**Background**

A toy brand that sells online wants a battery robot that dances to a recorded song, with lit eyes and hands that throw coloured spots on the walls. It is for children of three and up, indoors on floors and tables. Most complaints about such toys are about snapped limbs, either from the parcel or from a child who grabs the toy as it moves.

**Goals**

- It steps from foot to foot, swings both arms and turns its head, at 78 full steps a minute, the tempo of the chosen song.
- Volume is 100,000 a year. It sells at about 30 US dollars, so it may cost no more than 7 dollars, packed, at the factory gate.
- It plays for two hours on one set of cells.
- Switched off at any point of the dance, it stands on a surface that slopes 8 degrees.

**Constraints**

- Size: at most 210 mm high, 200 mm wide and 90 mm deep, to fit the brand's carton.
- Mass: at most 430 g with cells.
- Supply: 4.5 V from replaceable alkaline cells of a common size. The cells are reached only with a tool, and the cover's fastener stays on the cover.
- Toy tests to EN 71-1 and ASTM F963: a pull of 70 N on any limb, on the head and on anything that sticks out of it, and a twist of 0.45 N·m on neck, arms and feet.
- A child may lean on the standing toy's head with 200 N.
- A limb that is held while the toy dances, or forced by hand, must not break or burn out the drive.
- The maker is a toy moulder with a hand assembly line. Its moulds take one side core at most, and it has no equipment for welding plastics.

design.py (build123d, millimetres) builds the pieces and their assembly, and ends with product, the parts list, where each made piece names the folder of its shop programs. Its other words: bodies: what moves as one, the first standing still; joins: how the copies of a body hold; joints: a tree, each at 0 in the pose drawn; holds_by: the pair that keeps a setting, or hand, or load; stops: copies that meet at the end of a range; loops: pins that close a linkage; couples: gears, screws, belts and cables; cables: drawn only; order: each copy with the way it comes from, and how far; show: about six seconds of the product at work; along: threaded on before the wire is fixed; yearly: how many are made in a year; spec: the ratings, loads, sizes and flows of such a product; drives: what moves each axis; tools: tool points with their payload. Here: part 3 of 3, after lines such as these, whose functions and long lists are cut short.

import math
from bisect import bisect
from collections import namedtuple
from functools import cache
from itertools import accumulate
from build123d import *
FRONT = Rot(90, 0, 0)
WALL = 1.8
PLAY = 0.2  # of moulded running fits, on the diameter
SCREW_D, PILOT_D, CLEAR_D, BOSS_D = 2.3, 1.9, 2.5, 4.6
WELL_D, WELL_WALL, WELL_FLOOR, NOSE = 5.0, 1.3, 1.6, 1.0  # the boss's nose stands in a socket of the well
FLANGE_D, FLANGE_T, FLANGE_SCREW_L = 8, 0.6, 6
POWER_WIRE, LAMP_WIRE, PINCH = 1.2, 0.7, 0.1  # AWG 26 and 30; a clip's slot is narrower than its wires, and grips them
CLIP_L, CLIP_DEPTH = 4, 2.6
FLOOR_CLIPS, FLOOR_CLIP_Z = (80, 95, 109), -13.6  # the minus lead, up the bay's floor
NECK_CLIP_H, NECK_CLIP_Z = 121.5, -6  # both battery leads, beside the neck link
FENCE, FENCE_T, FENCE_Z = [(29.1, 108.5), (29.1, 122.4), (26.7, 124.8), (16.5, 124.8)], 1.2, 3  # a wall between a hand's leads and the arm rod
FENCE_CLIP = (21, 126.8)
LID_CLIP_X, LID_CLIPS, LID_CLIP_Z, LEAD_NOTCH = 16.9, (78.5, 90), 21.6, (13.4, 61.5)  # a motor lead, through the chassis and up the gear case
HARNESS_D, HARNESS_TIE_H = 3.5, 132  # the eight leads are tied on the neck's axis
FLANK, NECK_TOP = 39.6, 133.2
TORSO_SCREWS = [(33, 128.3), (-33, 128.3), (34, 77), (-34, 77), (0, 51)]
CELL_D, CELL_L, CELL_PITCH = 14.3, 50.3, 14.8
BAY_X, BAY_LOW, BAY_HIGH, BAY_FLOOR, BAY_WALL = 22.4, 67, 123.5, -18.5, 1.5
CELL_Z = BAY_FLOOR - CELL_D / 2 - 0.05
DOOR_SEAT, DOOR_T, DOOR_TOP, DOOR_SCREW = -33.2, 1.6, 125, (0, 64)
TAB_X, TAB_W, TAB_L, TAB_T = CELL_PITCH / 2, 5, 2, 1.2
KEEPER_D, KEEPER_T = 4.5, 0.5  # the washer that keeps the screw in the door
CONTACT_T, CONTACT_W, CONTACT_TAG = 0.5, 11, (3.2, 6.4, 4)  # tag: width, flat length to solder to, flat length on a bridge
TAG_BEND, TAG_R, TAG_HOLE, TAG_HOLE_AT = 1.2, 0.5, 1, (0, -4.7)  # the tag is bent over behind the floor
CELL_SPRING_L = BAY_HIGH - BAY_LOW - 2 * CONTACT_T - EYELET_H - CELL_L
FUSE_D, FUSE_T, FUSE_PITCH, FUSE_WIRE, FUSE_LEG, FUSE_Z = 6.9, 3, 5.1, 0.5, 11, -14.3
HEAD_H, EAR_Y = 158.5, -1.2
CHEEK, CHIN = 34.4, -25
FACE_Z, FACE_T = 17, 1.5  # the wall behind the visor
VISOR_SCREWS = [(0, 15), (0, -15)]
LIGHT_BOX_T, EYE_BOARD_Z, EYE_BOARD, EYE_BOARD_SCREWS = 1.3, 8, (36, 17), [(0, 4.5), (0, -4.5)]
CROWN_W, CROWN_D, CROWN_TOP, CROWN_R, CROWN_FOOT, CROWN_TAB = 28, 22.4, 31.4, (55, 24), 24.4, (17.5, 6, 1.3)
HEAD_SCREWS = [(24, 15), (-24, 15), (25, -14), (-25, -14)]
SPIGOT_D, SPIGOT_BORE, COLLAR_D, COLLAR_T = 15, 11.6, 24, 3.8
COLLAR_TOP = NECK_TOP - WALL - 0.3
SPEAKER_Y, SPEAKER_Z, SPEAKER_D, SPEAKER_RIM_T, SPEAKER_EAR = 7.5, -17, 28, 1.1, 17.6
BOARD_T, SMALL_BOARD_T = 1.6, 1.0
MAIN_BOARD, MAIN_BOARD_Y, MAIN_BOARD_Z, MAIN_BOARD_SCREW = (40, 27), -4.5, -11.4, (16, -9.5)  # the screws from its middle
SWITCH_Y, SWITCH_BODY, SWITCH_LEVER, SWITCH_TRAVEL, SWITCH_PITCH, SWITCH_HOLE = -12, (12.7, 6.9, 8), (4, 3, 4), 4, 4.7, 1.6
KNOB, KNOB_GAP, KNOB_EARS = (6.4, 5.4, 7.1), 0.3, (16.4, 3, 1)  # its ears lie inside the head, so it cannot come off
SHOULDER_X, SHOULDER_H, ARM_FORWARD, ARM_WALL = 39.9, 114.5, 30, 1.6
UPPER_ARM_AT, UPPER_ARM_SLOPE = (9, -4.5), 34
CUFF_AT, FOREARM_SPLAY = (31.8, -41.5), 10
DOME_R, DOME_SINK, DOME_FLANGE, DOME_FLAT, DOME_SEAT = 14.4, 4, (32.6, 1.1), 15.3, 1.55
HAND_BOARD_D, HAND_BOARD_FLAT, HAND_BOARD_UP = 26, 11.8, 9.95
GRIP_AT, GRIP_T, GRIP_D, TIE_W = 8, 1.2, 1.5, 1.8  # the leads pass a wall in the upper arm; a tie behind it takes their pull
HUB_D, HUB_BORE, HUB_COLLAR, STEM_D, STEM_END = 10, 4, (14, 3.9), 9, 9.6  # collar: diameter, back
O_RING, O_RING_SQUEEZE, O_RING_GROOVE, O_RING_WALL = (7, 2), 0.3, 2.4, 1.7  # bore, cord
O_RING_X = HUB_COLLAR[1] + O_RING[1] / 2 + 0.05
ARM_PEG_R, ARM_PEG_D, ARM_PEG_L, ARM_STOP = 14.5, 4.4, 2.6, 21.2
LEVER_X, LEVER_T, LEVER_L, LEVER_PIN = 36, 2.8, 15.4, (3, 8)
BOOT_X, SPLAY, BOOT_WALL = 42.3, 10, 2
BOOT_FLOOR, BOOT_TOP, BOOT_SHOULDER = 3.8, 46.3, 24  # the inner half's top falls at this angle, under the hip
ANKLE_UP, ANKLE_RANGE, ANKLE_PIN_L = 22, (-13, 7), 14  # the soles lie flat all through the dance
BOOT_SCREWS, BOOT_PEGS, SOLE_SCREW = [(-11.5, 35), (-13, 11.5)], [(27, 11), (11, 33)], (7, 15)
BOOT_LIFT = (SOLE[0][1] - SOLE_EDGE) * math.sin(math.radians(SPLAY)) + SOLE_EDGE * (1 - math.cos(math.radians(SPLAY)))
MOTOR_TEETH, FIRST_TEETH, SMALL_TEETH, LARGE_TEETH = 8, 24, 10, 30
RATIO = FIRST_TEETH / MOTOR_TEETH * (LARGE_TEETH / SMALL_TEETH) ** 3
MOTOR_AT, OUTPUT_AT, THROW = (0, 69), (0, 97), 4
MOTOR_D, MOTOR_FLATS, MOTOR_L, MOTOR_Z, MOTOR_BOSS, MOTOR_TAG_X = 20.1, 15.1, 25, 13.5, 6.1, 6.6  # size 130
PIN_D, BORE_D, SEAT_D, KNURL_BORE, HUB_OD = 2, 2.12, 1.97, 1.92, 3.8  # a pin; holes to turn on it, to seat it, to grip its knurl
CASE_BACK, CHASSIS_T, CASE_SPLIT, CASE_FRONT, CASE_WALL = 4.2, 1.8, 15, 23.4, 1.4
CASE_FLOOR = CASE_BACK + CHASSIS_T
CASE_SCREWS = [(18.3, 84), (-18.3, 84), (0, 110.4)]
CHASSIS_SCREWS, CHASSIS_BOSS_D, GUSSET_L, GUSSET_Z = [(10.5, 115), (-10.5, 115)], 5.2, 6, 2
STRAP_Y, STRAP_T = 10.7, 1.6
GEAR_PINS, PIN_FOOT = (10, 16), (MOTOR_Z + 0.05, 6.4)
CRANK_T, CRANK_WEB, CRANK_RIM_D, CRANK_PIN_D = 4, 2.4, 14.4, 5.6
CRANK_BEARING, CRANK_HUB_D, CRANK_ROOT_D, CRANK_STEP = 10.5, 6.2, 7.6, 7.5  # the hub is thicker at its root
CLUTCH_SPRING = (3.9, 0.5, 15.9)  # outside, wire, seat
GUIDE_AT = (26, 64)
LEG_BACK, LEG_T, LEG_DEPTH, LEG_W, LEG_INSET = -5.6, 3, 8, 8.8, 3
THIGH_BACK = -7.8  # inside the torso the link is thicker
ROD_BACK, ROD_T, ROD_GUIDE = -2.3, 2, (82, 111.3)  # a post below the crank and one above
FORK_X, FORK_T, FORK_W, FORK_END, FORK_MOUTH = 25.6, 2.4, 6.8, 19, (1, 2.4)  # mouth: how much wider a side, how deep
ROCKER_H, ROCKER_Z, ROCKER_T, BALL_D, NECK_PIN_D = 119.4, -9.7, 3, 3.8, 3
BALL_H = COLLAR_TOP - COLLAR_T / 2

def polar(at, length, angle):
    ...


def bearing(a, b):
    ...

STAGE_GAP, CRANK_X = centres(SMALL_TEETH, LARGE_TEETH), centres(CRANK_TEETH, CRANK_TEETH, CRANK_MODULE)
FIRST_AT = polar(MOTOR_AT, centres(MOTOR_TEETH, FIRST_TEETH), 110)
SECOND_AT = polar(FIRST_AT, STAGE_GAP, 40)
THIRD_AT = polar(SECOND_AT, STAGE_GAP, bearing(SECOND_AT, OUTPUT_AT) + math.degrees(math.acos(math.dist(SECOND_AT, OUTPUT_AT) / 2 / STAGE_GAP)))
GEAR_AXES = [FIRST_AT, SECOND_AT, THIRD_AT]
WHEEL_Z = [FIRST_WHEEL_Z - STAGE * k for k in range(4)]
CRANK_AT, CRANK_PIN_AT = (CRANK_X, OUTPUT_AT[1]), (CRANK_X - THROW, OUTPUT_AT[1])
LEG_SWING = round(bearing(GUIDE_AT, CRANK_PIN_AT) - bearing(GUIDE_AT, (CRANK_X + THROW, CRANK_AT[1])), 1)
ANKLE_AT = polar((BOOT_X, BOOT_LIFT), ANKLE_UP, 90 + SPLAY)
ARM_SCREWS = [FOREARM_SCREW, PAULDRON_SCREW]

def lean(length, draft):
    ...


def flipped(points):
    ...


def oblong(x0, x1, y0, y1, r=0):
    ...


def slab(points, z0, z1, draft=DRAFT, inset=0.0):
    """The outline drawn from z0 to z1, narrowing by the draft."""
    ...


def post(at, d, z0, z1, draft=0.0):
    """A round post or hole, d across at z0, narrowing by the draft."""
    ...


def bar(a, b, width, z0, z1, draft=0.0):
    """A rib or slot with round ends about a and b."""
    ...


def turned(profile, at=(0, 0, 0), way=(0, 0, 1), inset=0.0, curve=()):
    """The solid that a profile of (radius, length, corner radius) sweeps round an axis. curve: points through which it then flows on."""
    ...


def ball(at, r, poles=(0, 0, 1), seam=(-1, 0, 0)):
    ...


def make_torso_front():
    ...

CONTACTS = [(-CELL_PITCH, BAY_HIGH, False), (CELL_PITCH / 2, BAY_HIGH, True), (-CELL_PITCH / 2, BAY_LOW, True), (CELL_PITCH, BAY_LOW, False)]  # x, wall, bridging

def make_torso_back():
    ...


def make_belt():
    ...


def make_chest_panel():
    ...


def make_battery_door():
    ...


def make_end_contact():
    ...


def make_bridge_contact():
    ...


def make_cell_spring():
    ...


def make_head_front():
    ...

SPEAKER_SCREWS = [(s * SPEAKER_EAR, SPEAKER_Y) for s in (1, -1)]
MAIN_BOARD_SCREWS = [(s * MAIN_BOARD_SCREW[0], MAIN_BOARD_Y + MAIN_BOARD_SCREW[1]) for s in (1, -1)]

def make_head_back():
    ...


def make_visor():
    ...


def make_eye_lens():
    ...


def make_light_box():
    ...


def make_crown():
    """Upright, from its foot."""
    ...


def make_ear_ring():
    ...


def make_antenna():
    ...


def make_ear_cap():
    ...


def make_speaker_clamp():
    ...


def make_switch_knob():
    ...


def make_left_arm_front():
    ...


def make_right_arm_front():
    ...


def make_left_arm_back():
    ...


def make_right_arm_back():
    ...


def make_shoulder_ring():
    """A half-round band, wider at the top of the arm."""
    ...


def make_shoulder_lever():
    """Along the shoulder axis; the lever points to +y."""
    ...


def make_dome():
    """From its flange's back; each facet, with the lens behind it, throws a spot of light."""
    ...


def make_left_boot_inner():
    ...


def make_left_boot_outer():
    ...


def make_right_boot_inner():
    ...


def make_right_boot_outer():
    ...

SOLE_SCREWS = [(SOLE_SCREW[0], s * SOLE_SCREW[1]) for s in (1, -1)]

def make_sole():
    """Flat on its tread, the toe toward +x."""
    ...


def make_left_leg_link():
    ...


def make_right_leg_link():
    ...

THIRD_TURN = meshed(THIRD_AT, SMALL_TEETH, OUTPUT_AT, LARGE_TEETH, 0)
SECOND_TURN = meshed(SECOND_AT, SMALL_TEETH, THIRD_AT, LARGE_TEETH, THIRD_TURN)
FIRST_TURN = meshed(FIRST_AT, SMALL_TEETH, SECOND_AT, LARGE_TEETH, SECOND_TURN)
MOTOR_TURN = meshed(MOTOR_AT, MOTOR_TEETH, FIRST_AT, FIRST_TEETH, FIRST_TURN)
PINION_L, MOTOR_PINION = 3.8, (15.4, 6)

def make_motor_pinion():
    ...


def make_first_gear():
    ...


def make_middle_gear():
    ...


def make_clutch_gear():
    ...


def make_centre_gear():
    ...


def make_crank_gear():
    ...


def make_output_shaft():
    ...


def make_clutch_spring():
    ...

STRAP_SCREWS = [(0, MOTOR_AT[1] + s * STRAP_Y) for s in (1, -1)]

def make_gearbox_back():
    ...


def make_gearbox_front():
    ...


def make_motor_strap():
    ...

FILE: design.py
@cache
def arm_rod():
    """The crank pin runs in its cross slot and lifts it; its fork takes the shoulder lever's pin."""
    (x, y), slot, front, fork = CRANK_AT, CRANK_PIN_D + 0.1 + PLAY, ROD_BACK + ROD_T, (LEVER_PIN[0] + PLAY) / 2
    cross, guides = ((x - THROW - 0.5, y), (x + THROW + 0.5, y)), [((x, at - THROW), (x, at + THROW)) for at in ROD_GUIDE]
    low, high, (flare, mouth) = SHOULDER_H - FORK_W / 2, SHOULDER_H + FORK_W / 2, FORK_MOUTH
    gap = oblong(FORK_X - 1, FORK_X + 4, SHOULDER_H - fork, SHOULDER_H + fork)
    with BuildPart() as rod:
        add([bar(*cross, slot + 4, ROD_BACK, front), bar(guides[0][0], guides[1][1], BOSS_D + PLAY + 4, ROD_BACK, front), slab(oblong(x, FORK_X + FORK_T, low, high), ROD_BACK, front, 0)])
        add(slab(oblong(FORK_X, FORK_X + FORK_T, low, high), front, FORK_END, 0.55))
        add([bar(*cross, slot, ROD_BACK, front), *[bar(*ends, BOSS_D + PLAY, ROD_BACK, front) for ends in guides]], mode=Mode.SUBTRACT)
        add([slab(gap, LEVER_L - 3, FORK_END + 1, -0.55), slab(gap, FORK_END - mouth, FORK_END + 0.1, -math.degrees(math.atan2(flare, mouth)))], mode=Mode.SUBTRACT)
    return rod.part


def make_left_arm_rod():
    return arm_rod()


def make_right_arm_rod():
    return arm_rod().mirror(Plane.YZ)


def make_neck_link():
    """About its pivot. The centre gear's pin runs in the slot; the ball turns the neck's collar."""
    drop, up = ROCKER_H - OUTPUT_AT[1], BALL_H - ROCKER_H
    with BuildPart() as link:
        with BuildSketch():
            Circle(BOSS_D / 2 + 2)
            SlotCenterPoint((0, -(drop + THROW + 0.5) / 2), (0, 0), NECK_PIN_D + 3.8)
            Polygon((-2.6, 3), (2.6, 3), (0.9, up), (-0.9, up), align=None)
            Circle((BOSS_D + PLAY) / 2, mode=Mode.SUBTRACT)
            SlotCenterPoint((0, -drop), (0, THROW + 0.5 - drop), NECK_PIN_D + PLAY, mode=Mode.SUBTRACT)
        extrude(amount=ROCKER_T / 2, both=True)
        add(ball((0, up, 0), BALL_D / 2, seam=(0, -1, 0)))
    return link.part


# Boards

# Battery, motor, speaker and lamps each have a series of their own pitch, so no lead fits where it would do harm. The three lamp plugs share one pin-out.
# Two ways each: pitch, hole, pin (width, length), socket (length, width, height), its offset from the pins, height with the plug in
Series = namedtuple("Series", "pitch hole pin socket offset mated")
JST_PH = Series(2, 0.75, (0.5, 3.4), (5.9, 4.5, 6), -0.55, 8)
JST_EH = Series(2.5, 1, (0.64, 3.2), (7.5, 3.8, 6), -0.3, 8.1)
JST_ZH = Series(1.5, 0.73, (0.5, 3.4), (4.5, 3.5, 4.5), -0.45, 5.6)
PICOBLADE = Series(1.25, 0.5, (0.32, 2.3), (4.25, 3.2, 4.2), 0.45, 5.7)
PLUG_WALL, PLUG_FOOT, PLUG_KEY, PLUG_GRIP = 0.55, 1.3, 1.6, 1
PLUGS = {"battery": (JST_PH, 16.3, -1, 90), "motor": (JST_EH, -16.3, -1, 270), "speaker": (PICOBLADE, -9, 9.8, 180),
         "right hand": (JST_ZH, -16.3, 6.5, 270), "left hand": (JST_ZH, 16.3, 6.5, 90), "eyes": (JST_ZH, 9, 9.8, 180)}  # series, place, turn
EYE_PADS, HAND_PADS, WIRE_HOLE = [(8, -6), (5.5, -6)], [(-7, 1.3), (-7, -1.3)], 0.8


def plug_pins(name):
    series, x, y, turn = PLUGS[name]
    return [polar((x, y), s * series.pitch / 2, turn) for s in (-1, 1)]


def make_main_board():
    with BuildPart() as board:
        with BuildSketch():
            RectangleRounded(*MAIN_BOARD, 2)
            with Locations(MAIN_BOARD_SCREW, *flipped([MAIN_BOARD_SCREW])):
                Circle(CLEAR_D / 2, mode=Mode.SUBTRACT)
            with Locations((0, SWITCH_Y - MAIN_BOARD_Y)), GridLocations(SWITCH_PITCH, 0, 3, 1):
                Circle(SWITCH_HOLE / 2, mode=Mode.SUBTRACT)
            for name, (series, *_) in PLUGS.items():
                with Locations(*plug_pins(name)):
                    Circle(series.hole / 2, mode=Mode.SUBTRACT)
        extrude(amount=BOARD_T)
    return board.part


def make_eye_board():
    with BuildPart() as board:
        with BuildSketch():
            RectangleRounded(*EYE_BOARD, 2)
            with Locations(*EYE_BOARD_SCREWS):
                Circle(CLEAR_D / 2, mode=Mode.SUBTRACT)
            with Locations(*EYE_PADS):
                Circle(WIRE_HOLE / 2, mode=Mode.SUBTRACT)
        extrude(amount=SMALL_BOARD_T)
    return board.part


def make_hand_board():
    with BuildPart() as board:
        with BuildSketch():
            Circle(HAND_BOARD_D / 2)
            with Locations((-HAND_BOARD_FLAT, 0)):  # the flat keys it in the cuff
                Rectangle(4, HAND_BOARD_D, align=(Align.MAX, Align.CENTER), mode=Mode.SUBTRACT)
            with Locations(*HAND_PADS):
                Circle(WIRE_HOLE / 2, mode=Mode.SUBTRACT)
        extrude(amount=SMALL_BOARD_T)
    return board.part


# Bought parts

def tapping_screw(length, flange=0.0):
    r, head = SCREW_D / 2, [(2.2, 0), (2.2, 1.1), (1.45, 1.9)]
    if flange:
        head = [(flange / 2, 0), (flange / 2, FLANGE_T), (2.2, FLANGE_T), *head[1:]]
    with BuildPart() as screw:
        add(turned([(0.25, -length), (r, 1.84 - length), (r, 0), *head]))
        with Locations((0, 0, 1.9)):  # cross recess
            Box(2.2, 0.5, 2, mode=Mode.SUBTRACT)
            Box(0.5, 2.2, 2, mode=Mode.SUBTRACT)
    return screw.part


def make_long_screw():
    return tapping_screw(8)


def make_short_screw():
    return tapping_screw(6)


def make_flange_screw():
    return tapping_screw(FLANGE_SCREW_L, FLANGE_D)


def dowel(length):
    with BuildPart() as pin:
        Cylinder(PIN_D / 2, length, align=(Align.CENTER, Align.CENTER, Align.MIN))
        chamfer(pin.edges().filter_by(GeomType.CIRCLE), 0.2)
    return pin.part


def make_short_gear_pin():
    return dowel(GEAR_PINS[0])


def make_long_gear_pin():
    return dowel(GEAR_PINS[1])


def make_ankle_pin():
    return dowel(ANKLE_PIN_L)


def make_retaining_washer():
    with BuildPart() as washer:
        with BuildSketch():  # its lip, which grips the thread, is left out
            Circle(KEEPER_D / 2)
            Circle(CLEAR_D / 2, mode=Mode.SUBTRACT)
        extrude(amount=KEEPER_T)
    return washer.part


def make_cell():
    r, can = CELL_D / 2, CELL_L - 1.2
    with BuildPart() as cell:
        add(turned([(r - 0.4, 0), (r, 0.5), (r, can - 0.5), (r - 0.4, can), (2.55, can), (2.55, CELL_L)]))
    return cell.part


def make_motor():
    top = Align.CENTER, Align.CENTER, Align.MAX
    with BuildPart() as motor:
        for less, start, length in ((0, 0, MOTOR_L - 5), (1, 5 - MOTOR_L, 5)):  # can and end cap
            with BuildSketch(Plane.XY.offset(start)):
                Circle((MOTOR_D - less) / 2)
                Rectangle(MOTOR_D + 1, MOTOR_FLATS - less, mode=Mode.INTERSECT)
            extrude(amount=-length)
        fillet(motor.faces().sort_by(Axis.Z)[-1].edges(), 0.9)
        Cylinder(MOTOR_BOSS / 2, 1.6, align=(Align.CENTER, Align.CENTER, Align.MIN))
        Cylinder(PIN_D / 2 + 0.02, 5.2, mode=Mode.SUBTRACT)
        with Locations((0, 0, -MOTOR_L)):
            Cylinder(MOTOR_BOSS / 2, 1.5, align=top)  # rear bearing
            with GridLocations(2 * MOTOR_TAG_X, 0, 2, 1):
                Box(0.4, 2, 3, align=top)  # terminals
    return motor.part


def make_motor_shaft():
    """Its knurl is drawn plain, at the tips' diameter"""
    with BuildPart() as shaft:
        add(post((0, 0), PIN_D, -2.5, 9))
        chamfer(shaft.edges().group_by(Axis.Z)[-1], 0.2)
    return shaft.part


SPEAKER_TAG = (1.4, 8.9, -3.9)


def make_speaker():
    r = SPEAKER_D / 2
    with BuildPart() as speaker:  # gasket, cone, basket and magnet
        add(turned([(6.75, -5, 0.5), (6.75, -3.1), (11.4, -3.1), (11.7, -SPEAKER_RIM_T), (r, -SPEAKER_RIM_T), (r, 0), (r - 2, 0), (r - 2, -0.4), (9.2, -0.4), (4.9, -1.75), (2, -0.7)]))
        with Locations((0, SPEAKER_TAG[1], -3.5)):
            Box(5.1, 3.6, 0.8)  # solder pads
    return speaker.part


def make_switch():
    length, width, height = SWITCH_BODY
    with BuildPart() as switch:
        Box(length, width, height, align=(Align.CENTER, Align.CENTER, Align.MIN))
        with Locations((0, 0, height)):
            Box(SWITCH_LEVER[0] + SWITCH_TRAVEL + 0.2, SWITCH_LEVER[1] + 0.2, 2, mode=Mode.SUBTRACT)
        with Locations((0, 0, -1.2)), GridLocations(SWITCH_PITCH, 0, 3, 1):
            Box(1.2, 0.4, 4)
    return switch.part


def make_switch_lever():
    with BuildPart() as lever:
        with Locations((-SWITCH_TRAVEL / 2, 0, SWITCH_BODY[2] - 0.95)):
            Box(*SWITCH_LEVER[:2], SWITCH_LEVER[2] + 0.95, align=(Align.CENTER, Align.CENTER, Align.MIN))
    return lever.part

def board_socket(series):
    (length, width, height), (pin, tail), upright = series.socket, series.pin, (Align.CENTER, Align.CENTER, Align.MIN)
    with BuildPart() as header:  # its pins end at the floor
        with Locations((0, series.offset, 0)):
            Box(length, width, height, align=upright)
        with Locations((0, series.offset, PLUG_FOOT)):
            Box(length - 2 * PLUG_WALL - 0.04, width - 2 * PLUG_WALL, height, align=upright, mode=Mode.SUBTRACT)  # its ends grip the plug
            Box(PLUG_KEY + PLAY, width, height, align=(Align.CENTER, Align.MAX, Align.MIN), mode=Mode.SUBTRACT)
        with GridLocations(series.pitch, 0, 2, 1):
            Box(pin, pin, tail, align=(Align.CENTER, Align.CENTER, Align.MAX))
    return header.part


def lead_plug(series):
    length, width, _ = series.socket
    with BuildPart() as plug:
        with Locations((0, series.offset, PLUG_FOOT)):
            Box(length - 2 * PLUG_WALL, width - 2 * PLUG_WALL, series.mated - PLUG_FOOT, align=(Align.CENTER, Align.CENTER, Align.MIN))
            Box(PLUG_KEY, width / 2, series.mated - PLUG_FOOT, align=(Align.CENTER, Align.MAX, Align.MIN))
        with Locations((0, series.offset, series.mated)):
            Box(length, width, PLUG_GRIP, align=(Align.CENTER, Align.CENTER, Align.MAX))
    return plug.part


def make_socket():
    return board_socket(JST_PH)


def make_plug():
    return lead_plug(JST_PH)


def make_motor_socket():
    return board_socket(JST_EH)


def make_motor_plug():
    return lead_plug(JST_EH)


def make_speaker_socket():
    return board_socket(PICOBLADE)


def make_speaker_plug():
    return lead_plug(PICOBLADE)


def make_lamp_socket():
    return board_socket(JST_ZH)


def make_lamp_plug():
    return lead_plug(JST_ZH)


def tie(loop):
    with BuildPart() as band:
        with BuildSketch():
            Circle(loop / 2 + 0.8)
            with Locations((loop / 2 + 1.85, 0)):
                RectangleRounded(3, 3, 0.5)
            Circle(loop / 2, mode=Mode.SUBTRACT)
        extrude(amount=TIE_W)
    return band.part


def make_cable_tie():
    return tie(GRIP_D)


def make_harness_tie():
    return tie(HARNESS_D)


def make_o_ring():
    with BuildPart() as ring:
        Torus(sum(O_RING) / 2, O_RING[1] / 2)
    return ring.part


def make_fuse():
    """About the bend of the leg that stands in the plus contact's tag. The red lead is soldered to the other leg."""
    with BuildPart() as fuse:
        with Locations((-FUSE_PITCH / 2, -FUSE_LEG)):
            Cylinder(FUSE_D / 2, FUSE_T)
        fillet(fuse.edges().filter_by(GeomType.CIRCLE), 1)
        with BuildSketch(Plane.XZ.offset(-FUSE_WIRE / 2)):
            with Locations((0, 0), (-FUSE_PITCH, 0)):
                Circle(FUSE_WIRE / 2)
        extrude(amount=FUSE_LEG)
        add(post((0, 0), FUSE_WIRE + 0.02, FUSE_WIRE / 2 + 0.05, TAG_Z - CONTACT_T / 2 - FUSE_Z))
    return fuse.part


# Places

SIDES = {"left": 1, "right": -1}
OVER, UPRIGHT = Rot(180, 0, 0), Rot(-90, 0, 0)
HEAD = FRONT * Pos(0, HEAD_H, 0)
MAIN = HEAD * Pos(0, MAIN_BOARD_Y, MAIN_BOARD_Z)
SWITCH = HEAD * Pos(0, SWITCH_Y, MAIN_BOARD_Z) * OVER
SPEAKER = HEAD * Pos(0, SPEAKER_Y, SPEAKER_Z) * Rot(0, 180, 0)
EAR = {s: HEAD * Pos(s * CHEEK, EAR_Y, 0) * Rot(0, s * 90, 0) for s in (1, -1)}
SHOULDER = {s: FRONT * Pos(s * SHOULDER_X, SHOULDER_H, 0) for s in (1, -1)}
ARM = {s: SHOULDER[s] * Rot(-ARM_FORWARD, 0, 0) for s in (1, -1)}
OUTWARD = {1: Rot(0, 0, 0), -1: Rot(0, 180, 0)}
CUFF = {s: ARM[s] * OUTWARD[s] * Pos(*CUFF_AT) * Rot(0, 0, FOREARM_SPLAY) * Rot(90, 0, 0) for s in (1, -1)}
TIE = {s: ARM[s] * OUTWARD[s] * Pos(*UPPER_ARM_AT) * Rot(0, 0, -UPPER_ARM_SLOPE) * Pos(GRIP_AT + GRIP_T + 0.05, 0, 0) * Rot(0, 90, 0) for s in (1, -1)}
BOOT = {s: FRONT * Pos(s * BOOT_X, BOOT_LIFT, 0) * Rot(0, 0, s * SPLAY) * Rot(0, -90, 0) for s in (1, -1)}
SCREW_SEAT = NOSE + WELL_FLOOR
CELL_FOOT = BAY_LOW + CONTACT_T + CELL_SPRING_L
CELL_HEAD = BAY_HIGH - CONTACT_T - CELL_SPRING_L
TAG_Z = BAY_FLOOR + TAG_BEND + TAG_R + CONTACT_T / 2
TAG_IN = CONTACT_T + TAG_R - TAG_HOLE_AT[1] - TAG_BEND - (TAG_R + CONTACT_T / 2) * math.pi / 2  # the tag's hole, from the bay's end
FUSE = FRONT * Pos(-CELL_PITCH, BAY_HIGH - TAG_IN - (TAG_HOLE - FUSE_WIRE) / 2 + 0.01, FUSE_Z)  # its leg lies against the side of the tag's hole

LONG_SCREWS = {
    "torso": [FRONT * Pos(*at, -SCREW_SEAT) * OVER for at in TORSO_SCREWS],
    "chassis": [FRONT * Pos(*at, CASE_FLOOR) for at in CHASSIS_SCREWS],
    "case": [FRONT * Pos(*at, CASE_SPLIT + CASE_WALL) for at in CASE_SCREWS],
    "strap": [FRONT * Pos(*at, MOTOR_Z - MOTOR_L - STRAP_T) * OVER for at in STRAP_SCREWS],
    "door": [FRONT * Pos(*DOOR_SCREW, DOOR_SEAT - DOOR_T) * OVER],
    "head": [HEAD * Pos(*at, -SCREW_SEAT) * OVER for at in HEAD_SCREWS],
    "main board": [HEAD * Pos(*at, MAIN_BOARD_Z + BOARD_T) for at in MAIN_BOARD_SCREWS],
    **{f"{side} arm": [ARM[s] * Pos(s * x, y, -SCREW_SEAT) * OVER for x, y in ARM_SCREWS] for side, s in SIDES.items()},
    **{f"{side} boot": [BOOT[s] * Pos(*at, s * SCREW_SEAT) * Rot(90 - s * 90, 0, 0) for at in BOOT_SCREWS] for side, s in SIDES.items()},
    **{f"{side} sole": [BOOT[s] * UPRIGHT * Pos(*at, BOOT_FLOOR - 1.6) * OVER for at in SOLE_SCREWS] for side, s in SIDES.items()},
}
SHORT_SCREWS = {
    "visor": [HEAD * Pos(*at, FACE_Z - LIGHT_BOX_T) * OVER for at in VISOR_SCREWS],
    "eye board": [HEAD * Pos(*at, EYE_BOARD_Z - SMALL_BOARD_T) * OVER for at in EYE_BOARD_SCREWS],
    "speaker": [HEAD * Pos(*at, SPEAKER_Z + SPEAKER_RIM_T + 1.4) for at in SPEAKER_SCREWS],
}
FLANGE_SCREWS = {
    **{f"{side} crank": [FRONT * Pos(s * CRANK_X, CRANK_AT[1], CRANK_BEARING + 0.1)] for side, s in SIDES.items()},
    **{f"{side} crank pin": [FRONT * Pos(s * CRANK_PIN_AT[0], CRANK_AT[1], THIGH_BACK - 0.2) * OVER] for side, s in SIDES.items()},
    "rods": [FRONT * Pos(s * CRANK_X, ROD_GUIDE[1], ROD_BACK - 0.2) * OVER for s in (1, -1)],
    "neck link": [FRONT * Pos(0, ROCKER_H, ROCKER_Z - ROCKER_T / 2 - 0.2) * OVER],
}


def numbers(piece, groups):
    """The names of the screws of each group."""
    ends = accumulate(len(places) for places in groups.values())
    return {key: [f"{piece}-{end - len(places) + k + 1}" for k in range(len(places))] for (key, places), end in zip(groups.items(), ends)}


SCREWS = {**numbers("Long screw", LONG_SCREWS), **numbers("Short screw", SHORT_SCREWS), **numbers("Flange screw", FLANGE_SCREWS)}

if __name__ == "__main__":
    long_screw, short_screw, flange_screw, cell, cell_spring = make_long_screw(), make_short_screw(), make_flange_screw(), make_cell(), make_cell_spring()
    ear_cap, ring, lever, dome, hand_board = make_ear_cap(), make_shoulder_ring(), make_shoulder_lever(), make_dome(), make_hand_board()
    sole, ankle_pin, middle_gear, crank_gear, long_pin = make_sole(), make_ankle_pin(), make_middle_gear(), make_crank_gear(), make_long_gear_pin()
    end_contact, bridge_contact, cable_tie, o_ring = make_end_contact(), make_bridge_contact(), make_cable_tie(), make_o_ring()
    lamp_socket, lamp_plug = make_lamp_socket(), make_lamp_plug()
    battery_place, motor_place, speaker_place, *lamp_places = (MAIN * Pos(x, y, BOARD_T) * Rot(0, 0, turn) for _, x, y, turn in PLUGS.values())
    contact_places = [(FRONT * Pos(x, y, BAY_FLOOR) * Rot(0, 0, 180 * (y == BAY_HIGH)) * UPRIGHT, bridging) for x, y, bridging in CONTACTS]
    assembly = Compound(children=[
        FRONT * make_torso_front(),  # Torso front-1
        FRONT * make_torso_back(),  # Torso back-1
        FRONT * make_belt(),  # Belt-1
        FRONT * make_chest_panel(),  # Chest panel-1
        FRONT * make_battery_door(),  # Battery door-1
        FRONT * Pos(*DOOR_SCREW, DOOR_SEAT + PLAY / 2) * make_retaining_washer(),  # Retaining washer-1
        *[place * end_contact for place, bridging in contact_places if not bridging],  # End contact
        *[place * bridge_contact for place, bridging in contact_places if bridging],  # Bridge contact
        *[FRONT * Pos(k * CELL_PITCH, BAY_LOW + CONTACT_T if k else CELL_HEAD, CELL_Z) * UPRIGHT * cell_spring for k in (-1, 0, 1)],  # Cell spring
        *[FRONT * Pos(k * CELL_PITCH, CELL_FOOT if k else CELL_HEAD, CELL_Z) * Rot(-90 if k else 90, 0, 0) * cell for k in (-1, 0, 1)],  # Cell
        FUSE * make_fuse(),  # Fuse-1
        FRONT * make_gearbox_back(),  # Gearbox back-1
        FRONT * make_gearbox_front(),  # Gearbox front-1
        FRONT * Pos(*MOTOR_AT, MOTOR_Z) * make_motor(),  # Motor-1
        FRONT * Pos(*MOTOR_AT, MOTOR_Z) * make_motor_shaft(),  # Motor shaft-1
        FRONT * Pos(*MOTOR_AT, MOTOR_Z - MOTOR_L - STRAP_T) * make_motor_strap(),  # Motor strap-1
        FRONT * Pos(*MOTOR_AT, MOTOR_PINION[0]) * Rot(0, 0, MOTOR_TURN) * make_motor_pinion(),  # Motor pinion-1
        FRONT * Pos(*FIRST_AT, WHEEL_Z[0]) * Rot(0, 0, FIRST_TURN) * make_first_gear(),  # First gear-1
        FRONT * Pos(*SECOND_AT, WHEEL_Z[1]) * Rot(0, 0, SECOND_TURN) * middle_gear,  # Middle gear-1
        FRONT * Pos(*THIRD_AT, WHEEL_Z[2]) * Rot(0, 0, THIRD_TURN) * middle_gear,  # Middle gear-2
        FRONT * Pos(*FIRST_AT, PIN_FOOT[0]) * make_short_gear_pin(),  # Short gear pin-1
        *[FRONT * Pos(*at, PIN_FOOT[1]) * long_pin for at in GEAR_AXES[1:]],  # Long gear pin
        FRONT * Pos(*OUTPUT_AT, WHEEL_Z[3]) * make_clutch_gear(),  # Clutch gear-1
        FRONT * Pos(*OUTPUT_AT, CLUTCH_SPRING[2]) * make_clutch_spring(),  # Clutch spring-1
        FRONT * Pos(*OUTPUT_AT) * make_output_shaft(),  # Output shaft-1
        FRONT * Pos(*OUTPUT_AT) * make_centre_gear(),  # Centre gear-1
        *[FRONT * Pos(s * CRANK_X, CRANK_AT[1]) * Rot(0, 0, 90 + s * 90) * crank_gear for s in (1, -1)],  # Crank gear
        FRONT * make_left_arm_rod(),  # Left arm rod-1
        FRONT * make_right_arm_rod(),  # Right arm rod-1
        FRONT * Pos(0, ROCKER_H, ROCKER_Z) * make_neck_link(),  # Neck link-1
        FRONT * make_left_leg_link(),  # Left leg link-1
        FRONT * make_right_leg_link(),  # Right leg link-1
        *[FRONT * Pos(s * ANKLE_AT[0], ANKLE_AT[1], LEG_BACK + (LEG_DEPTH - ANKLE_PIN_L) / 2) * ankle_pin for s in (1, -1)],  # Ankle pin
        BOOT[1] * make_left_boot_inner(),  # Left boot inner-1
        BOOT[1] * make_left_boot_outer(),  # Left boot outer-1
        BOOT[-1] * make_right_boot_inner(),  # Right boot inner-1
        BOOT[-1] * make_right_boot_outer(),  # Right boot outer-1
        *[BOOT[s] * UPRIGHT * sole for s in (1, -1)],  # Sole
        ARM[1] * make_left_arm_front(),  # Left arm front-1
        ARM[1] * make_left_arm_back(),  # Left arm back-1
        ARM[-1] * make_right_arm_front(),  # Right arm front-1
        ARM[-1] * make_right_arm_back(),  # Right arm back-1
        *[ARM[s] * OUTWARD[s] * ring for s in (1, -1)],  # Shoulder ring
        *[SHOULDER[s] * Rot(90, 0, 0) * OUTWARD[s] * lever for s in (1, -1)],  # Shoulder lever
        *[ARM[s] * OUTWARD[s] * Pos(O_RING_X, 0, 0) * Rot(0, 90, 0) * o_ring for s in (1, -1)],  # O-ring
        *[CUFF[s] * Pos(0, 0, -DOME_SEAT - DOME_FLANGE[1]) * dome for s in (1, -1)],  # Dome
        *[CUFF[s] * Pos(0, 0, -HAND_BOARD_UP) * hand_board for s in (1, -1)],  # Hand board
        *[TIE[s] * cable_tie for s in (1, -1)],  # Cable tie
        HEAD * make_head_front(),  # Head front-1
        HEAD * make_head_back(),  # Head back-1
        HEAD * make_visor(),  # Visor-1
        HEAD * make_eye_lens(),  # Eye lens-1
        HEAD * make_light_box(),  # Light box-1
        HEAD * Pos(0, 0, EYE_BOARD_Z - SMALL_BOARD_T) * make_eye_board(),  # Eye board-1
        HEAD * Pos(0, CROWN_FOOT, 0) * UPRIGHT * make_crown(),  # Crown-1
        EAR[1] * make_antenna(),  # Antenna-1
        EAR[-1] * make_ear_ring(),  # Ear ring-1
        *[EAR[s] * ear_cap for s in (1, -1)],  # Ear cap
        SPEAKER * make_speaker(),  # Speaker-1
        HEAD * Pos(0, SPEAKER_Y, SPEAKER_Z + SPEAKER_RIM_T) * make_speaker_clamp(),  # Speaker clamp-1
        MAIN * make_main_board(),  # Main board-1
        battery_place * make_socket(),  # Socket-1
        battery_place * make_plug(),  # Plug-1
        motor_place * make_motor_socket(),  # Motor socket-1
        motor_place * make_motor_plug(),  # Motor plug-1
        speaker_place * make_speaker_socket(),  # Speaker socket-1
        speaker_place * make_speaker_plug(),  # Speaker plug-1
        *[place * lamp_socket for place in lamp_places],  # Lamp socket
        *[place * lamp_plug for place in lamp_places],  # Lamp plug
        FRONT * Pos(0, HARNESS_TIE_H, 0) * UPRIGHT * make_harness_tie(),  # Harness tie-1
        SWITCH * make_switch(),  # Switch-1
        SWITCH * make_switch_lever(),  # Switch lever-1
        SWITCH * Pos(-SWITCH_TRAVEL / 2, 0, SWITCH_BODY[2] + KNOB_GAP) * make_switch_knob(),  # Switch knob-1
        *[place * long_screw for places in LONG_SCREWS.values() for place in places],  # Long screw
        *[place * short_screw for places in SHORT_SCREWS.values() for place in places],  # Short screw
        *[place * flange_screw for places in FLANGE_SCREWS.values() for place in places],  # Flange screw
    ])


def point(place, x, y, z=0.0):
    return [round(v, 3) for v in (place * Pos(x, y, z)).position]


def way(place, x, y, z):
    return [round(v, 4) for v in ((place * Pos(x, y, z)).position - place.position).normalized()]


def made(name, material, finish, **more):
    return name, {"folder": name.lower().replace(" ", "_"), "material": material, "finish": finish, **more}


WHITE, TEAL, BLACK, NATURAL = "white plastic", "#17b3aa plastic", "black plastic", "#ece8dc plastic"
POM = "acetal (POM)"
MOTOR_NAME, SWITCH_NAME = "small brushed DC motor 130, 4.5 V, 14000 rpm, knurled shaft", "slide switch SPDT, 12.7 x 6.9, 4 mm travel, lever 4"
PIECES = dict([
    *[made(name, "ABS", WHITE) for name in ("Torso front", "Torso back", "Battery door", "Head front", "Head back", "Light box", "Antenna", "Ear ring", "Speaker clamp",
                                            "Left arm front", "Left arm back", "Right arm front", "Right arm back",
                                            "Left boot inner", "Left boot outer", "Right boot inner", "Right boot outer")],
    *[made(name, "ABS", TEAL) for name in ("Belt", "Chest panel", "Crown", "Ear cap", "Shoulder ring", "Left leg link", "Right leg link", "Sole", "Switch knob")],
    *[made(name, "ABS", BLACK) for name in ("Visor", "Gearbox back", "Gearbox front", "Motor strap")],
    *[made(name, POM, NATURAL) for name in ("First gear", "Middle gear", "Centre gear", "Left arm rod", "Right arm rod", "Neck link")],
    *[made(name, "PA6", NATURAL) for name in ("Motor pinion", "Clutch gear", "Crank gear", "Shoulder lever")],
    made("Eye lens", "PS", "#4aa8ff plastic"),
    made("Dome", "PC", "clear"),
    *[made(name, "brass C260", "nickel", set=True) for name in ("End contact", "Bridge contact")],
    made("Cell spring", "spring steel", "nickel"), made("Clutch spring", "spring steel", "steel"),
    made("Output shaft", "cold-heading steel C10C", "steel"),
    made("Main board", "FR4", "green"), made("Eye board", "FR4", "white"), made("Hand board", "FR4", "white"),
    ("Motor", {"bought": MOTOR_NAME, "material": "steel", "finish": "zinc steel", "grams": 16.6}),
    ("Motor shaft", {"bought": MOTOR_NAME, "material": "steel", "finish": "steel", "grams": 0.27}),
    ("Speaker", {"bought": "mylar cone toy speaker, diameter 28, 8 ohm, 0.5 W", "material": "steel", "finish": "zinc steel", "grams": 5.5}),
    ("Switch", {"bought": SWITCH_NAME, "material": "zinc steel", "finish": "zinc steel", "grams": 1.54}),
    ("Switch lever", {"bought": SWITCH_NAME, "material": "pom", "finish": BLACK, "grams": 0.3}),
    *[(name, {"bought": bought, "material": "PA6", "finish": NATURAL, "grams": grams}) for name, bought, grams in (
        ("Socket", "JST B2B-PH-K board socket, 2 ways, 2 A", 0.12), ("Plug", "JST PHR-2 keyed plug with crimp contacts, 2 A", 0.08),
        ("Motor socket", "JST B2B-EH-A board socket, 2 ways, 3 A", 0.15), ("Motor plug", "JST EHR-2 keyed plug with crimp contacts, 3 A", 0.12),
        ("Speaker socket", "Molex PicoBlade 53047-0210 board socket, 2 ways, 1 A", 0.05), ("Speaker plug", "Molex PicoBlade 51021-0200 keyed plug with crimp contacts, 1 A", 0.04),
        ("Lamp socket", "JST B2B-ZR-3.4 board socket, ZH series, 2 ways, 1 A", 0.07), ("Lamp plug", "JST ZHR-2 keyed plug with crimp contacts, 1 A", 0.04))],
    ("Fuse", {"bought": "resettable PTC fuse, radial, holds 0.75 A, trips at 1.3 A", "material": "HDPE", "finish": "#d9a520 plastic", "grams": 0.2}),
    *[(name, {"bought": "miniature cable tie 1.8 x 70, trimmed", "material": "PA6", "finish": NATURAL, "grams": 0.03}) for name in ("Cable tie", "Harness tie")],
    ("O-ring", {"bought": f"ORING {O_RING[0]}x{O_RING[1]}"}),
    ("Retaining washer", {"bought": "nylon screw retaining washer for 2.3 mm screws, 4.5 x 0.5", "material": "PA6", "finish": NATURAL, "grams": 0.01}),
    ("Cell", {"bought": "CELL AA", "grams": 23}),
    ("Long screw", {"bought": "TAPPING 2.3x8"}), ("Short screw", {"bought": "TAPPING 2.3x6"}),
    ("Flange screw", {"bought": "washer-head tapping screw 2.3 x 6, cross recess", "material": "steel", "finish": "zinc steel", "grams": 0.45,
                      "threads": [{"male": True, "d": SCREW_D, "pitch": -1, "from": [0, 0, 0], "to": [0, 0, -FLANGE_SCREW_L]}]}),
    ("Short gear pin", {"bought": f"ISO2338 2x{GEAR_PINS[0]}"}), ("Long gear pin", {"bought": f"ISO2338 2x{GEAR_PINS[1]}"}), ("Ankle pin", {"bought": f"ISO2338 2x{ANKLE_PIN_L}"}),
])

ACROSS, BACK, AHEAD, UP = [1, 0, 0], [0, 1, 0], [0, -1, 0], [0, 0, 1]
PLUG_COPIES, SOCKET_COPIES = ([f"{part.title()}-1", f"Motor {part}-1", f"Speaker {part}-1", *[f"Lamp {part}-{k}" for k in (1, 2, 3)]] for part in ("plug", "socket"))
SPRUNG = {"Bridge contact-2": "Cell spring-1", "Bridge contact-1": "Cell spring-2", "End contact-2": "Cell spring-3"}


def hinge(name, on, moves, at, z=0.0, **more):
    return {"name": name, "type": "hinge", "on": on, "moves": moves, "at": point(FRONT, *at, z), "axis": AHEAD, **more}


def put(copies, source=None, travel=0):
    copies = [copies] if isinstance(copies, str) else copies
    return {"put": copies, "from": source, "travel": travel} if source else {"put": copies}


def limbs(side, s):
    """Bodies, joins, joints, loops, stops and steps of one leg and one arm."""
    n, Side, mirror_x = (3 - s) // 2, side.title(), lambda at: (s * at[0], at[1])
    leg, boot, rod, lever, arm, crank = (f"{side} {name}" for name in ("leg", "boot", "rod", "lever", "arm", "crank"))
    inner, outer, front, back = (f"{Side} {name}-1" for name in ("boot inner", "boot outer", "arm front", "arm back"))
    link, behind = f"{Side} leg link-1", way(ARM[s], 0, 0, -1)
    inward, under = way(BOOT[s], 0, 0, s), way(BOOT[s], 0, -1, 0)
    leg_z, slot = LEG_BACK + LEG_T / 2, polar((0, 0), 1, bearing(mirror_x(GUIDE_AT), mirror_x(CRANK_PIN_AT)))
    return {
        "bodies": {crank: [f"Crank gear-{n}", *SCREWS[crank], *SCREWS[f"{crank} pin"]], leg: [link], rod: [f"{Side} arm rod-1"], lever: [f"Shoulder lever-{n}", f"O-ring-{n}"],
                   boot: [inner, outer, f"Ankle pin-{n}", f"Sole-{n}", *SCREWS[boot], *SCREWS[f"{side} sole"]],
                   arm: [front, back, f"Shoulder ring-{n}", f"Dome-{n}", f"Hand board-{n}", f"Cable tie-{n}", *SCREWS[arm]]},
        "joins": [[f"Shoulder ring-{n}", back, "snap"]],
        "joints": [hinge(crank, "torso", crank, mirror_x(CRANK_AT), (CASE_BACK + CRANK_BEARING) / 2),
                   hinge(f"{side} hip", crank, leg, mirror_x(CRANK_PIN_AT), leg_z),
                   hinge(f"{side} ankle", leg, boot, mirror_x(ANKLE_AT), LEG_BACK + LEG_DEPTH / 2, range=sorted(s * end for end in ANKLE_RANGE), holds_by="load", posed=True),
                   {"name": rod, "type": "slide", "on": "torso", "moves": rod, "at": point(FRONT, s * CRANK_X, ROD_GUIDE[1], ROD_BACK + ROD_T / 2), "axis": UP, "range": [-THROW, THROW]},
                   {"name": f"{side} shoulder", "type": "hinge", "on": "torso", "moves": lever, "at": point(FRONT, s * (FLANK - 2), SHOULDER_H), "axis": ACROSS, "range": [-15.1, 15.1]},
                   {"name": f"{arm} slip", "type": "hinge", "on": lever, "moves": arm, "at": point(SHOULDER[s], s * ARM_WALL / 2, 0), "axis": ACROSS, "range": [-ARM_STOP, ARM_STOP],
                    "holds_by": [f"O-ring-{n}", front]}],
        "loops": [{"between": [leg, "torso"], "type": "slot", "at": point(FRONT, *mirror_x(GUIDE_AT), leg_z), "axis": AHEAD, "along": way(FRONT, *slot, 0)},
                  {"between": [rod, crank], "type": "slot", "at": point(FRONT, *mirror_x(CRANK_PIN_AT), ROD_BACK + ROD_T / 2), "axis": AHEAD, "along": ACROSS},
                  {"between": [rod, lever], "type": "slot", "at": point(FRONT, s * (FORK_X + FORK_T / 2), SHOULDER_H, LEVER_L), "axis": ACROSS, "along": BACK}],
        "couples": [{"follows": crank, "drive": "dance", "ratio": -1, "between": [f"Crank gear-{n}", "Centre gear-1"]}],
        "stops": [*[{"joint": f"{side} ankle", "at": s * end, "between": [link, half]} for end, half in zip(ANKLE_RANGE, (inner, outer))],
                  {"joint": f"{arm} slip", "at": -ARM_STOP, "between": [front, "Torso front-1"]}, {"joint": f"{arm} slip", "at": ARM_STOP, "between": [back, "Torso back-1"]}],
        "order": [{"group": leg, "steps": [put(link), put(f"Ankle pin-{n}", BACK, 16), put(outer, [-v for v in inward], 30), put(inner, inward, 30), put(SCREWS[boot], inward, 25),
                                           put(f"Sole-{n}", under, 15), put(SCREWS[f"{side} sole"], under, 12)]},
                  {"group": lever, "steps": [put(f"Shoulder lever-{n}"), put(f"O-ring-{n}", [s, 0, 0], 8)]},
                  # The hand's leads come with their plug on; their bare ends are fed through the lever, and then soldered to the hand board.
                  {"group": arm, "steps": [put(front), put(f"@{lever}", behind, 30), put([f"Dome-{n}", f"Hand board-{n}", f"Cable tie-{n}"], behind, 30), put(back, behind, 30),
                                           put(SCREWS[arm], behind, 25), put(f"Shoulder ring-{n}", [-s, 0, 0], 30)]}],
    }


LEFT, RIGHT = limbs("left", 1), limbs("right", -1)
GEARS = {"third gear": "Middle gear-2", "second gear": "Middle gear-1", "first gear": "First gear-1"}


def lead(d, colour, *runs):
    """A wire along runs of (body, place, corner, corner, ...), with each corner rounded."""
    corners = [(name, (place * Pos(*at)).position) for name, place, *points in runs for at in points]
    legs = [b - a for (_, a), (_, b) in zip(corners, corners[1:])]
    spare = [leg.length * (0.49 if 0 < k < len(legs) - 1 else 0.9) for k, leg in enumerate(legs)]
    through = [(*corners[0], legs[0])]
    for k, (name, at) in enumerate(corners[1:-1]):
        before, after = legs[k], legs[k + 1]
        cut = min(lean(4 * d, before.get_angle(after) / 2) + 0.3, spare[k], spare[k + 1])
        through += [(name, at - before.normalized() * cut, before), (name, at + after.normalized() * cut, after)]
    through.append((*corners[-1], legs[-1]))
    return {"d": d, "finish": f"{colour} plastic", "through": [[name, [round(v, 2) for v in at], [round(v, 3) for v in leg.normalized()]] for name, at, leg in through]}


def from_plug(name, pin, top):
    """Out of one way of a plug, as far forward as top."""
    x, y = plug_pins(name)[pin]
    return "head", MAIN, (x, y, BOARD_T + PLUGS[name][0].mated), (x, y, top - MAIN_BOARD_Z)


def through_neck(x, z, *more):
    return ("head", FRONT, *more, (x, HEAD_H + CHIN + 7, z)), ("torso", FRONT, (x, COLLAR_TOP - COLLAR_T - 2, z))


def hand_lead(side, s, pin):
    pad, arm, (clip_x, clip_y) = HAND_PADS[pin], f"{side} arm", FENCE_CLIP
    lane, out = LAMP_WIRE * (pin - 0.5), clip_y - FENCE[-1][1] + LAMP_WIRE * (pin - 0.5)  # the two wires run side by side, outside the fence
    in_bundle = polar((0, 0), (HARNESS_D - LAMP_WIRE) / 2, 90 - 90 * s + 90 * pin)
    return lead(LAMP_WIRE, ("red", "black")[pin], from_plug(f"{side} hand", pin, 5.3 + lane), *through_neck(*in_bundle),
                ("torso", FRONT, (s * COLLAR_D / 2, FENCE[-1][1] + 0.8 + lane, FENCE_WIRE_Z), *[(s * x, clip_y + lane, FENCE_WIRE_Z) for x in (FENCE[-1][0], FENCE[2][0] + 0.3)],
                 (s * (FENCE[1][0] + out), FENCE[1][1] + 0.3, FENCE_WIRE_Z), (s * (FENCE[1][0] + out), SHOULDER_H - lane, 0), (s * SHOULDER_X, SHOULDER_H - lane, 0)),
                (arm, ARM[s] * OUTWARD[s], (STEM_END + 2.4, 0, -lane), *[(*polar(UPPER_ARM_AT, GRIP_AT + k, -UPPER_ARM_SLOPE), -lane) for k in (-3.5, 8)]), (arm, CUFF[s], (*pad, -21), (*pad, -HAND_BOARD_UP)))


def battery_lead(colour, pin, s, *end):
    """From its plug to the clip beside the neck link, and on to its end."""
    x, z = CHASSIS_SCREWS[0][0], NECK_CLIP_Z - CLIP_DEPTH + POWER_WIRE / 2
    return lead(POWER_WIRE, colour, from_plug("battery", pin, 3 + 1.3 * pin), *through_neck(s * POWER_WIRE / 2, -POWER_WIRE / 2),
                ("torso", FRONT, (s * 5.5, 125, -5), (s * (x - 3), NECK_CLIP_H, z), (s * CELL_PITCH, NECK_CLIP_H, z)), *end)


def motor_lead(colour, pin, s):
    (x, y), z = LEAD_NOTCH, LID_CLIP_Z - CLIP_DEPTH + POWER_WIRE / 2
    return lead(POWER_WIRE, colour, from_plug("motor", pin, 4.1 - 1.3 * pin), *through_neck(s * POWER_WIRE / 2, POWER_WIRE / 2),
                ("torso", FRONT, (s * 3, 125.3, 11), (s * 9, 113, z), (s * LID_CLIP_X, 103, z), (s * LID_CLIP_X, LID_CLIPS[0] - 4, z), (s * x, y, z - 3),
                 (s * x, y, TERMINAL_Z), (s * MOTOR_TAG_X, MOTOR_AT[1], TERMINAL_Z)))


TERMINAL_Z = MOTOR_Z - MOTOR_L - 2.3
FLOOR_WIRE_Z, FENCE_WIRE_Z = FLOOR_CLIP_Z - CLIP_DEPTH + POWER_WIRE / 2, FENCE_Z - CLIP_DEPTH + LAMP_WIRE / 2

# Rail: three AA cells, 4.5 V, 0.5 A running and 1 A for the moment in which the motor starts. A resettable fuse (holds 0.75 A) is soldered
# on the plus contact, ahead of every lead. From the battery plug the rail passes a MOSFET against reversed cells and the slide switch,
# which is the stop and cuts all loads. The controller on the main board works these:
#   motor, 0.37 A dancing, 0.65 A when the clutch slips, 1.2 to 1.8 A stalled: H-bridge of MOSFETs (4 A) behind a resettable fuse of its own
#     (holds 0.5 A, trips at 1); motor plug, two AWG 26 leads through the neck. The controller reads the current at a shunt, and
#     stops the motor after a second over 0.55 A. It feeds it in pulses, from a soft start, and holds it to 6300 rpm by its voltage between them.
#     It reverses it every four turns, so the toy steps 75 mm to one side and back again.
#   speaker, 8 ohm: a sound ROM chip with the recorded song and its own amplifier; speaker plug, two leads in the head
#   eyes, two blue LEDs: always lit from the rail; eyes plug, two leads in the head, with a loop so that the face can be laid aside
#   hands, three LEDs each: a MOSFET for each hand; hand plugs, two AWG 30 leads each through the neck and the hollow shoulder
# There are no brakes, encoders or fans.
CABLES = [
    battery_lead("red", 0, -1, ("torso", FUSE, (-FUSE_PITCH, 1, 4), (-FUSE_PITCH, 0, 0))),
    battery_lead("black", 1, 1, ("torso", FRONT, (CELL_PITCH, FLOOR_CLIPS[-1] + 6, FLOOR_WIRE_Z), (CELL_PITCH, FLOOR_CLIPS[0] - 4, FLOOR_WIRE_Z), (CELL_PITCH, BAY_LOW + TAG_IN, TAG_Z + 0.5))),
    motor_lead("yellow", 0, 1), motor_lead("blue", 1, -1),
    *[hand_lead(side, s, pin) for side, s in SIDES.items() for pin in (0, 1)],
    *[lead(LAMP_WIRE, colour, from_plug("eyes", pin, 2.5), ("head", HEAD, (14 - pin, 22 - pin, 2.5), (pin, 22 - pin, 3.5), (*pad, 2), (*pad, EYE_BOARD_Z)))
      for pin, (colour, pad) in enumerate(zip(("red", "black"), EYE_PADS))],
    *[lead(LAMP_WIRE, "white", from_plug("speaker", pin, 1.6), ("head", SPEAKER, (x, SPEAKER_TAG[1], SPEAKER_Z - 1.6), (x, SPEAKER_TAG[1], SPEAKER_TAG[2])))
      for pin, x in enumerate((-SPEAKER_TAG[0], SPEAKER_TAG[0]))],
]

product = {
    "name": "Dancing toy robot with projector hands",
    "yearly": 100000,
    "pieces": PIECES,
    "bodies": {
        "torso": ["Torso front-1"],
        "rotor": ["Motor shaft-1", "Motor pinion-1"],
        **{name: [copy] for name, copy in GEARS.items()},
        # The clutch gear turns with the centre gear until its dogs ride over, at 40 to 60 mN m; that slip is no joint here
        "output": ["Centre gear-1", "Output shaft-1", "Clutch gear-1", "Clutch spring-1"],
        "neck link": ["Neck link-1"],
        "head": ["Head front-1", "Head back-1", "Visor-1", "Eye lens-1", "Light box-1", "Eye board-1", "Crown-1", "Antenna-1", "Ear ring-1", "Ear cap-1", "Ear cap-2", "Speaker-1",
                 "Speaker clamp-1", "Main board-1", "Switch-1", "Harness tie-1", *SOCKET_COPIES, *PLUG_COPIES, *[name for key in ("head", "main board", "visor", "eye board", "speaker") for name in SCREWS[key]]],
        "switch": ["Switch lever-1", "Switch knob-1"],
        **LEFT["bodies"], **RIGHT["bodies"],
    },
    "joins": [
        ["Belt-1", "Torso front-1", "glue"], ["Chest panel-1", "Torso front-1", "glue"],
        *[[f"{kind} contact-{k}", "Torso back-1", "stake"] for kind in ("End", "Bridge") for k in (1, 2)],
        *[[spring, plate, "crimp"] for plate, spring in SPRUNG.items()], ["Fuse-1", "End contact-1", "solder"],
        ["Motor pinion-1", "Motor shaft-1", "press"], ["Output shaft-1", "Centre gear-1", "press"],
        # The gear pins are a light push fit, and are shut in at both ends.
        *[[pin, f"Gearbox {half}-1", "press"] for pin in ("Short gear pin-1", "Long gear pin-1", "Long gear pin-2") for half in ("back", "front")],
        *[[copy, "Main board-1", "solder"] for copy in ("Switch-1", *SOCKET_COPIES)], *[[*pair, "press"] for pair in zip(PLUG_COPIES, SOCKET_COPIES)], ["Switch knob-1", "Switch lever-1", "press"],
        *LEFT["joins"], *RIGHT["joins"],
    ],

    "joints": [
        hinge("dance", "torso", "output", OUTPUT_AT, CASE_BACK + CHASSIS_T / 2),
        *[hinge(name, "torso", name, at, z) for name, at, z in zip(GEARS, GEAR_AXES[::-1], WHEEL_Z[2::-1])],
        hinge("motor", "torso", "rotor", MOTOR_AT, MOTOR_Z),
        hinge("neck link", "torso", "neck link", (0, ROCKER_H), ROCKER_Z, range=[-10.3, 10.3]),
        {"name": "neck", "type": "hinge", "on": "torso", "moves": "head", "at": point(FRONT, 0, NECK_TOP - WALL / 2), "axis": UP, "range": [-10.3, 10.3]},
        {"name": "switch", "type": "slide", "on": "head", "moves": "switch", "at": point(SWITCH, 0, 0, SWITCH_BODY[2]), "axis": ACROSS, "range": [0, SWITCH_TRAVEL], "holds_by": ["Switch lever-1", "Switch-1"]},
        *LEFT["joints"], *RIGHT["joints"],
    ],
    "loops": [
        {"between": ["neck link", "output"], "type": "slot", "at": point(FRONT, 0, OUTPUT_AT[1] + THROW, ROCKER_Z), "axis": AHEAD, "along": UP},
        {"between": ["head", "neck link"], "type": "slot", "at": point(FRONT, 0, BALL_H, ROCKER_Z),
         "axis": way(FRONT, 0, BALL_H - ROCKER_H, ROCKER_Z), "along": way(FRONT, 0, ROCKER_Z, ROCKER_H - BALL_H)},
        *LEFT["loops"], *RIGHT["loops"],
    ],
    "couples": [
        {"follows": "third gear", "drive": "dance", "ratio": -LARGE_TEETH / SMALL_TEETH, "between": ["Middle gear-2", "Clutch gear-1"]},
        {"follows": "second gear", "drive": "third gear", "ratio": -LARGE_TEETH / SMALL_TEETH, "between": ["Middle gear-1", "Middle gear-2"]},
        {"follows": "first gear", "drive": "second gear", "ratio": -LARGE_TEETH / SMALL_TEETH, "between": ["First gear-1", "Middle gear-1"]},
        {"follows": "motor", "drive": "first gear", "ratio": -FIRST_TEETH / MOTOR_TEETH, "between": ["Motor pinion-1", "First gear-1"]},
        *LEFT["couples"], *RIGHT["couples"],
    ],
    "stops": [*LEFT["stops"], *RIGHT["stops"]],
    # The controller holds the motor to 6300 rpm; the rating is for 0.7 mN m there, 81 to 1 at 65 %. The dance asks about 22 mN m. The clutch sets the peak, under the
    # stall of 150 mN m on fresh cells and at least 75 on spent ones. Gears, dogs and slides are greased with silicone.
    "drives": [{"joint": "dance", "by": ["Motor-1", "Motor shaft-1"], "rated": 0.037, "peak": 0.05, "speed": round(6300 / RATIO * 6)}],
    "tools": [{"on": f"Dome-{n}", "at": point(CUFF[s], 0, 0, DOME_R - DOME_SINK), "payload_kg": 0} for n, s in ((1, 1), (2, -1))],
    "cables": CABLES,
    "order": [
        # The toy is built lying in its back shells, one part at a time from the front, in a nest that bears arms and head. The leads are clipped in as their parts go in.
        put("Torso back-1"),
        *[{"group": plate.lower(), "steps": [put(plate), put(spring, [0, 0, -1] if plate == "Bridge contact-1" else UP, 6)]} for plate, spring in SPRUNG.items()],
        put("End contact-1", BACK, 24), *[put(f"@{plate.lower()}", BACK, 24) for plate in SPRUNG], put("Fuse-1", AHEAD, 25),
        *LEFT["order"], *RIGHT["order"],
        {"group": "motor", "steps": [put(["Motor-1", "Motor shaft-1"]), put("Motor pinion-1", AHEAD, 8)]},
        {"group": "gearbox", "steps": [
            put("Gearbox back-1"), put(["Short gear pin-1", "Long gear pin-1", "Long gear pin-2"], AHEAD, 20), put("Centre gear-1", BACK, 25),
            put("Clutch gear-1", AHEAD, 16), put("Clutch spring-1", AHEAD, 10), put("Output shaft-1", AHEAD, 25),
            *[put(copy, AHEAD, 16) for copy in GEARS.values()], put("Gearbox front-1", AHEAD, 12), put(SCREWS["case"], AHEAD, 16),
            put("@motor", BACK, 36), put("Motor strap-1", BACK, 6), put(SCREWS["strap"], BACK, 12),
            put(["Crank gear-1", "Crank gear-2"], BACK, 25), put(SCREWS["left crank"] + SCREWS["right crank"], AHEAD, 22),
            put(["Left arm rod-1", "Right arm rod-1"], BACK, 35), put("Neck link-1", BACK, 8), put(SCREWS["rods"] + SCREWS["neck link"], BACK, 20),
            put("@left leg", BACK, 60), put("@right leg", BACK, 60), put(SCREWS["left crank pin"] + SCREWS["right crank pin"], BACK, 16)]},
        {"group": "board", "steps": [put("Main board-1"), put(SOCKET_COPIES, AHEAD, 8), put(["Switch-1", "Switch lever-1"], BACK, 8), put("Switch knob-1", BACK, 8)]},
        {"group": "skull", "steps": [put("Head back-1"), put("Speaker-1", AHEAD, 25), put("Speaker clamp-1", AHEAD, 20), put(SCREWS["speaker"], AHEAD, 25),
                                     put("@board", AHEAD, 32), put(SCREWS["main board"], AHEAD, 22)]},
        {"group": "left ear", "steps": [put("Antenna-1"), put("Ear cap-1", ACROSS, 12)]},
        {"group": "right ear", "steps": [put("Ear ring-1"), put("Ear cap-2", [-1, 0, 0], 12)]},
        {"group": "face", "steps": [
            put("Head front-1"), put("Eye lens-1", AHEAD, 14), put("Visor-1", AHEAD, 14), put("Light box-1", BACK, 22), put(SCREWS["visor"], BACK, 26),
            put("Eye board-1", BACK, 14), put(SCREWS["eye board"], BACK, 18)]},
        {"group": "chest", "steps": [put("Torso front-1"), put("Belt-1", AHEAD, 35), put("Chest panel-1", AHEAD, 10)]},
        put("@gearbox", AHEAD, 40), put(SCREWS["chassis"], AHEAD, 25), put("@left arm", AHEAD, 40), put("@right arm", AHEAD, 40), put("@skull", AHEAD, 40),
        # All leads are laid in the open half of the neck, plugged into the open head, and tied.
        put(PLUG_COPIES, AHEAD, 15), put("Harness tie-1", AHEAD, 15),
        put("Crown-1", AHEAD, 20), put("@left ear", AHEAD, 20), put("@right ear", AHEAD, 20), put("@face", AHEAD, 30), put(SCREWS["head"], BACK, 30),
        put("@chest", AHEAD, 40), put(SCREWS["torso"], BACK, 40), put([f"Cell-{k}" for k in (1, 2, 3)], BACK, 20),
        put("Retaining washer-1", BACK, 6), {"put": ["Battery door-1"], "path": [[0, 0, -TAB_L - 0.5], [0, 10, 0]]}, put(SCREWS["door"], BACK, 12),
    ],
    "show": [{"move": {"switch": SWITCH_TRAVEL, **{f"{side} ankle": -s * SPLAY for side, s in SIDES.items()}}, "seconds": 0.5}, {"light": True, "seconds": 0.5},
             *[{"move": {"dance": 180 * k, **{f"{side} ankle": s * (k % 2 * LEG_SWING - SPLAY) for side, s in SIDES.items()}}, "seconds": 0.5, "steady": True} for k in (1, 2, 3, 4, 5, 4, 3, 2, 1, 0)]],
    # The loads are those of the toy tests (EN 71-1, ASTM F963): a pull of 70 N and a twist of 0.45 N m.
    "spec": {"size": [180, None, 190], "grams": 390, "volts": 4.5,
             "loads": [*[{"on": copy, "newtons": 70, "way": pull} for copy, pull in (("Sole-1", [0, 0, -1]), ("Left arm front-1", ACROSS), ("Head front-1", UP), ("Antenna-1", UP))],
                       *[{"joint": name, "newton_metres": 0.45} for name in ("neck", "left arm slip", "left ankle")]],
             "work": [{"drive": "dance", "by": "motor", "out": "left shoulder", "travel": 30, "newtons": 10, "rated": 37}]},
}
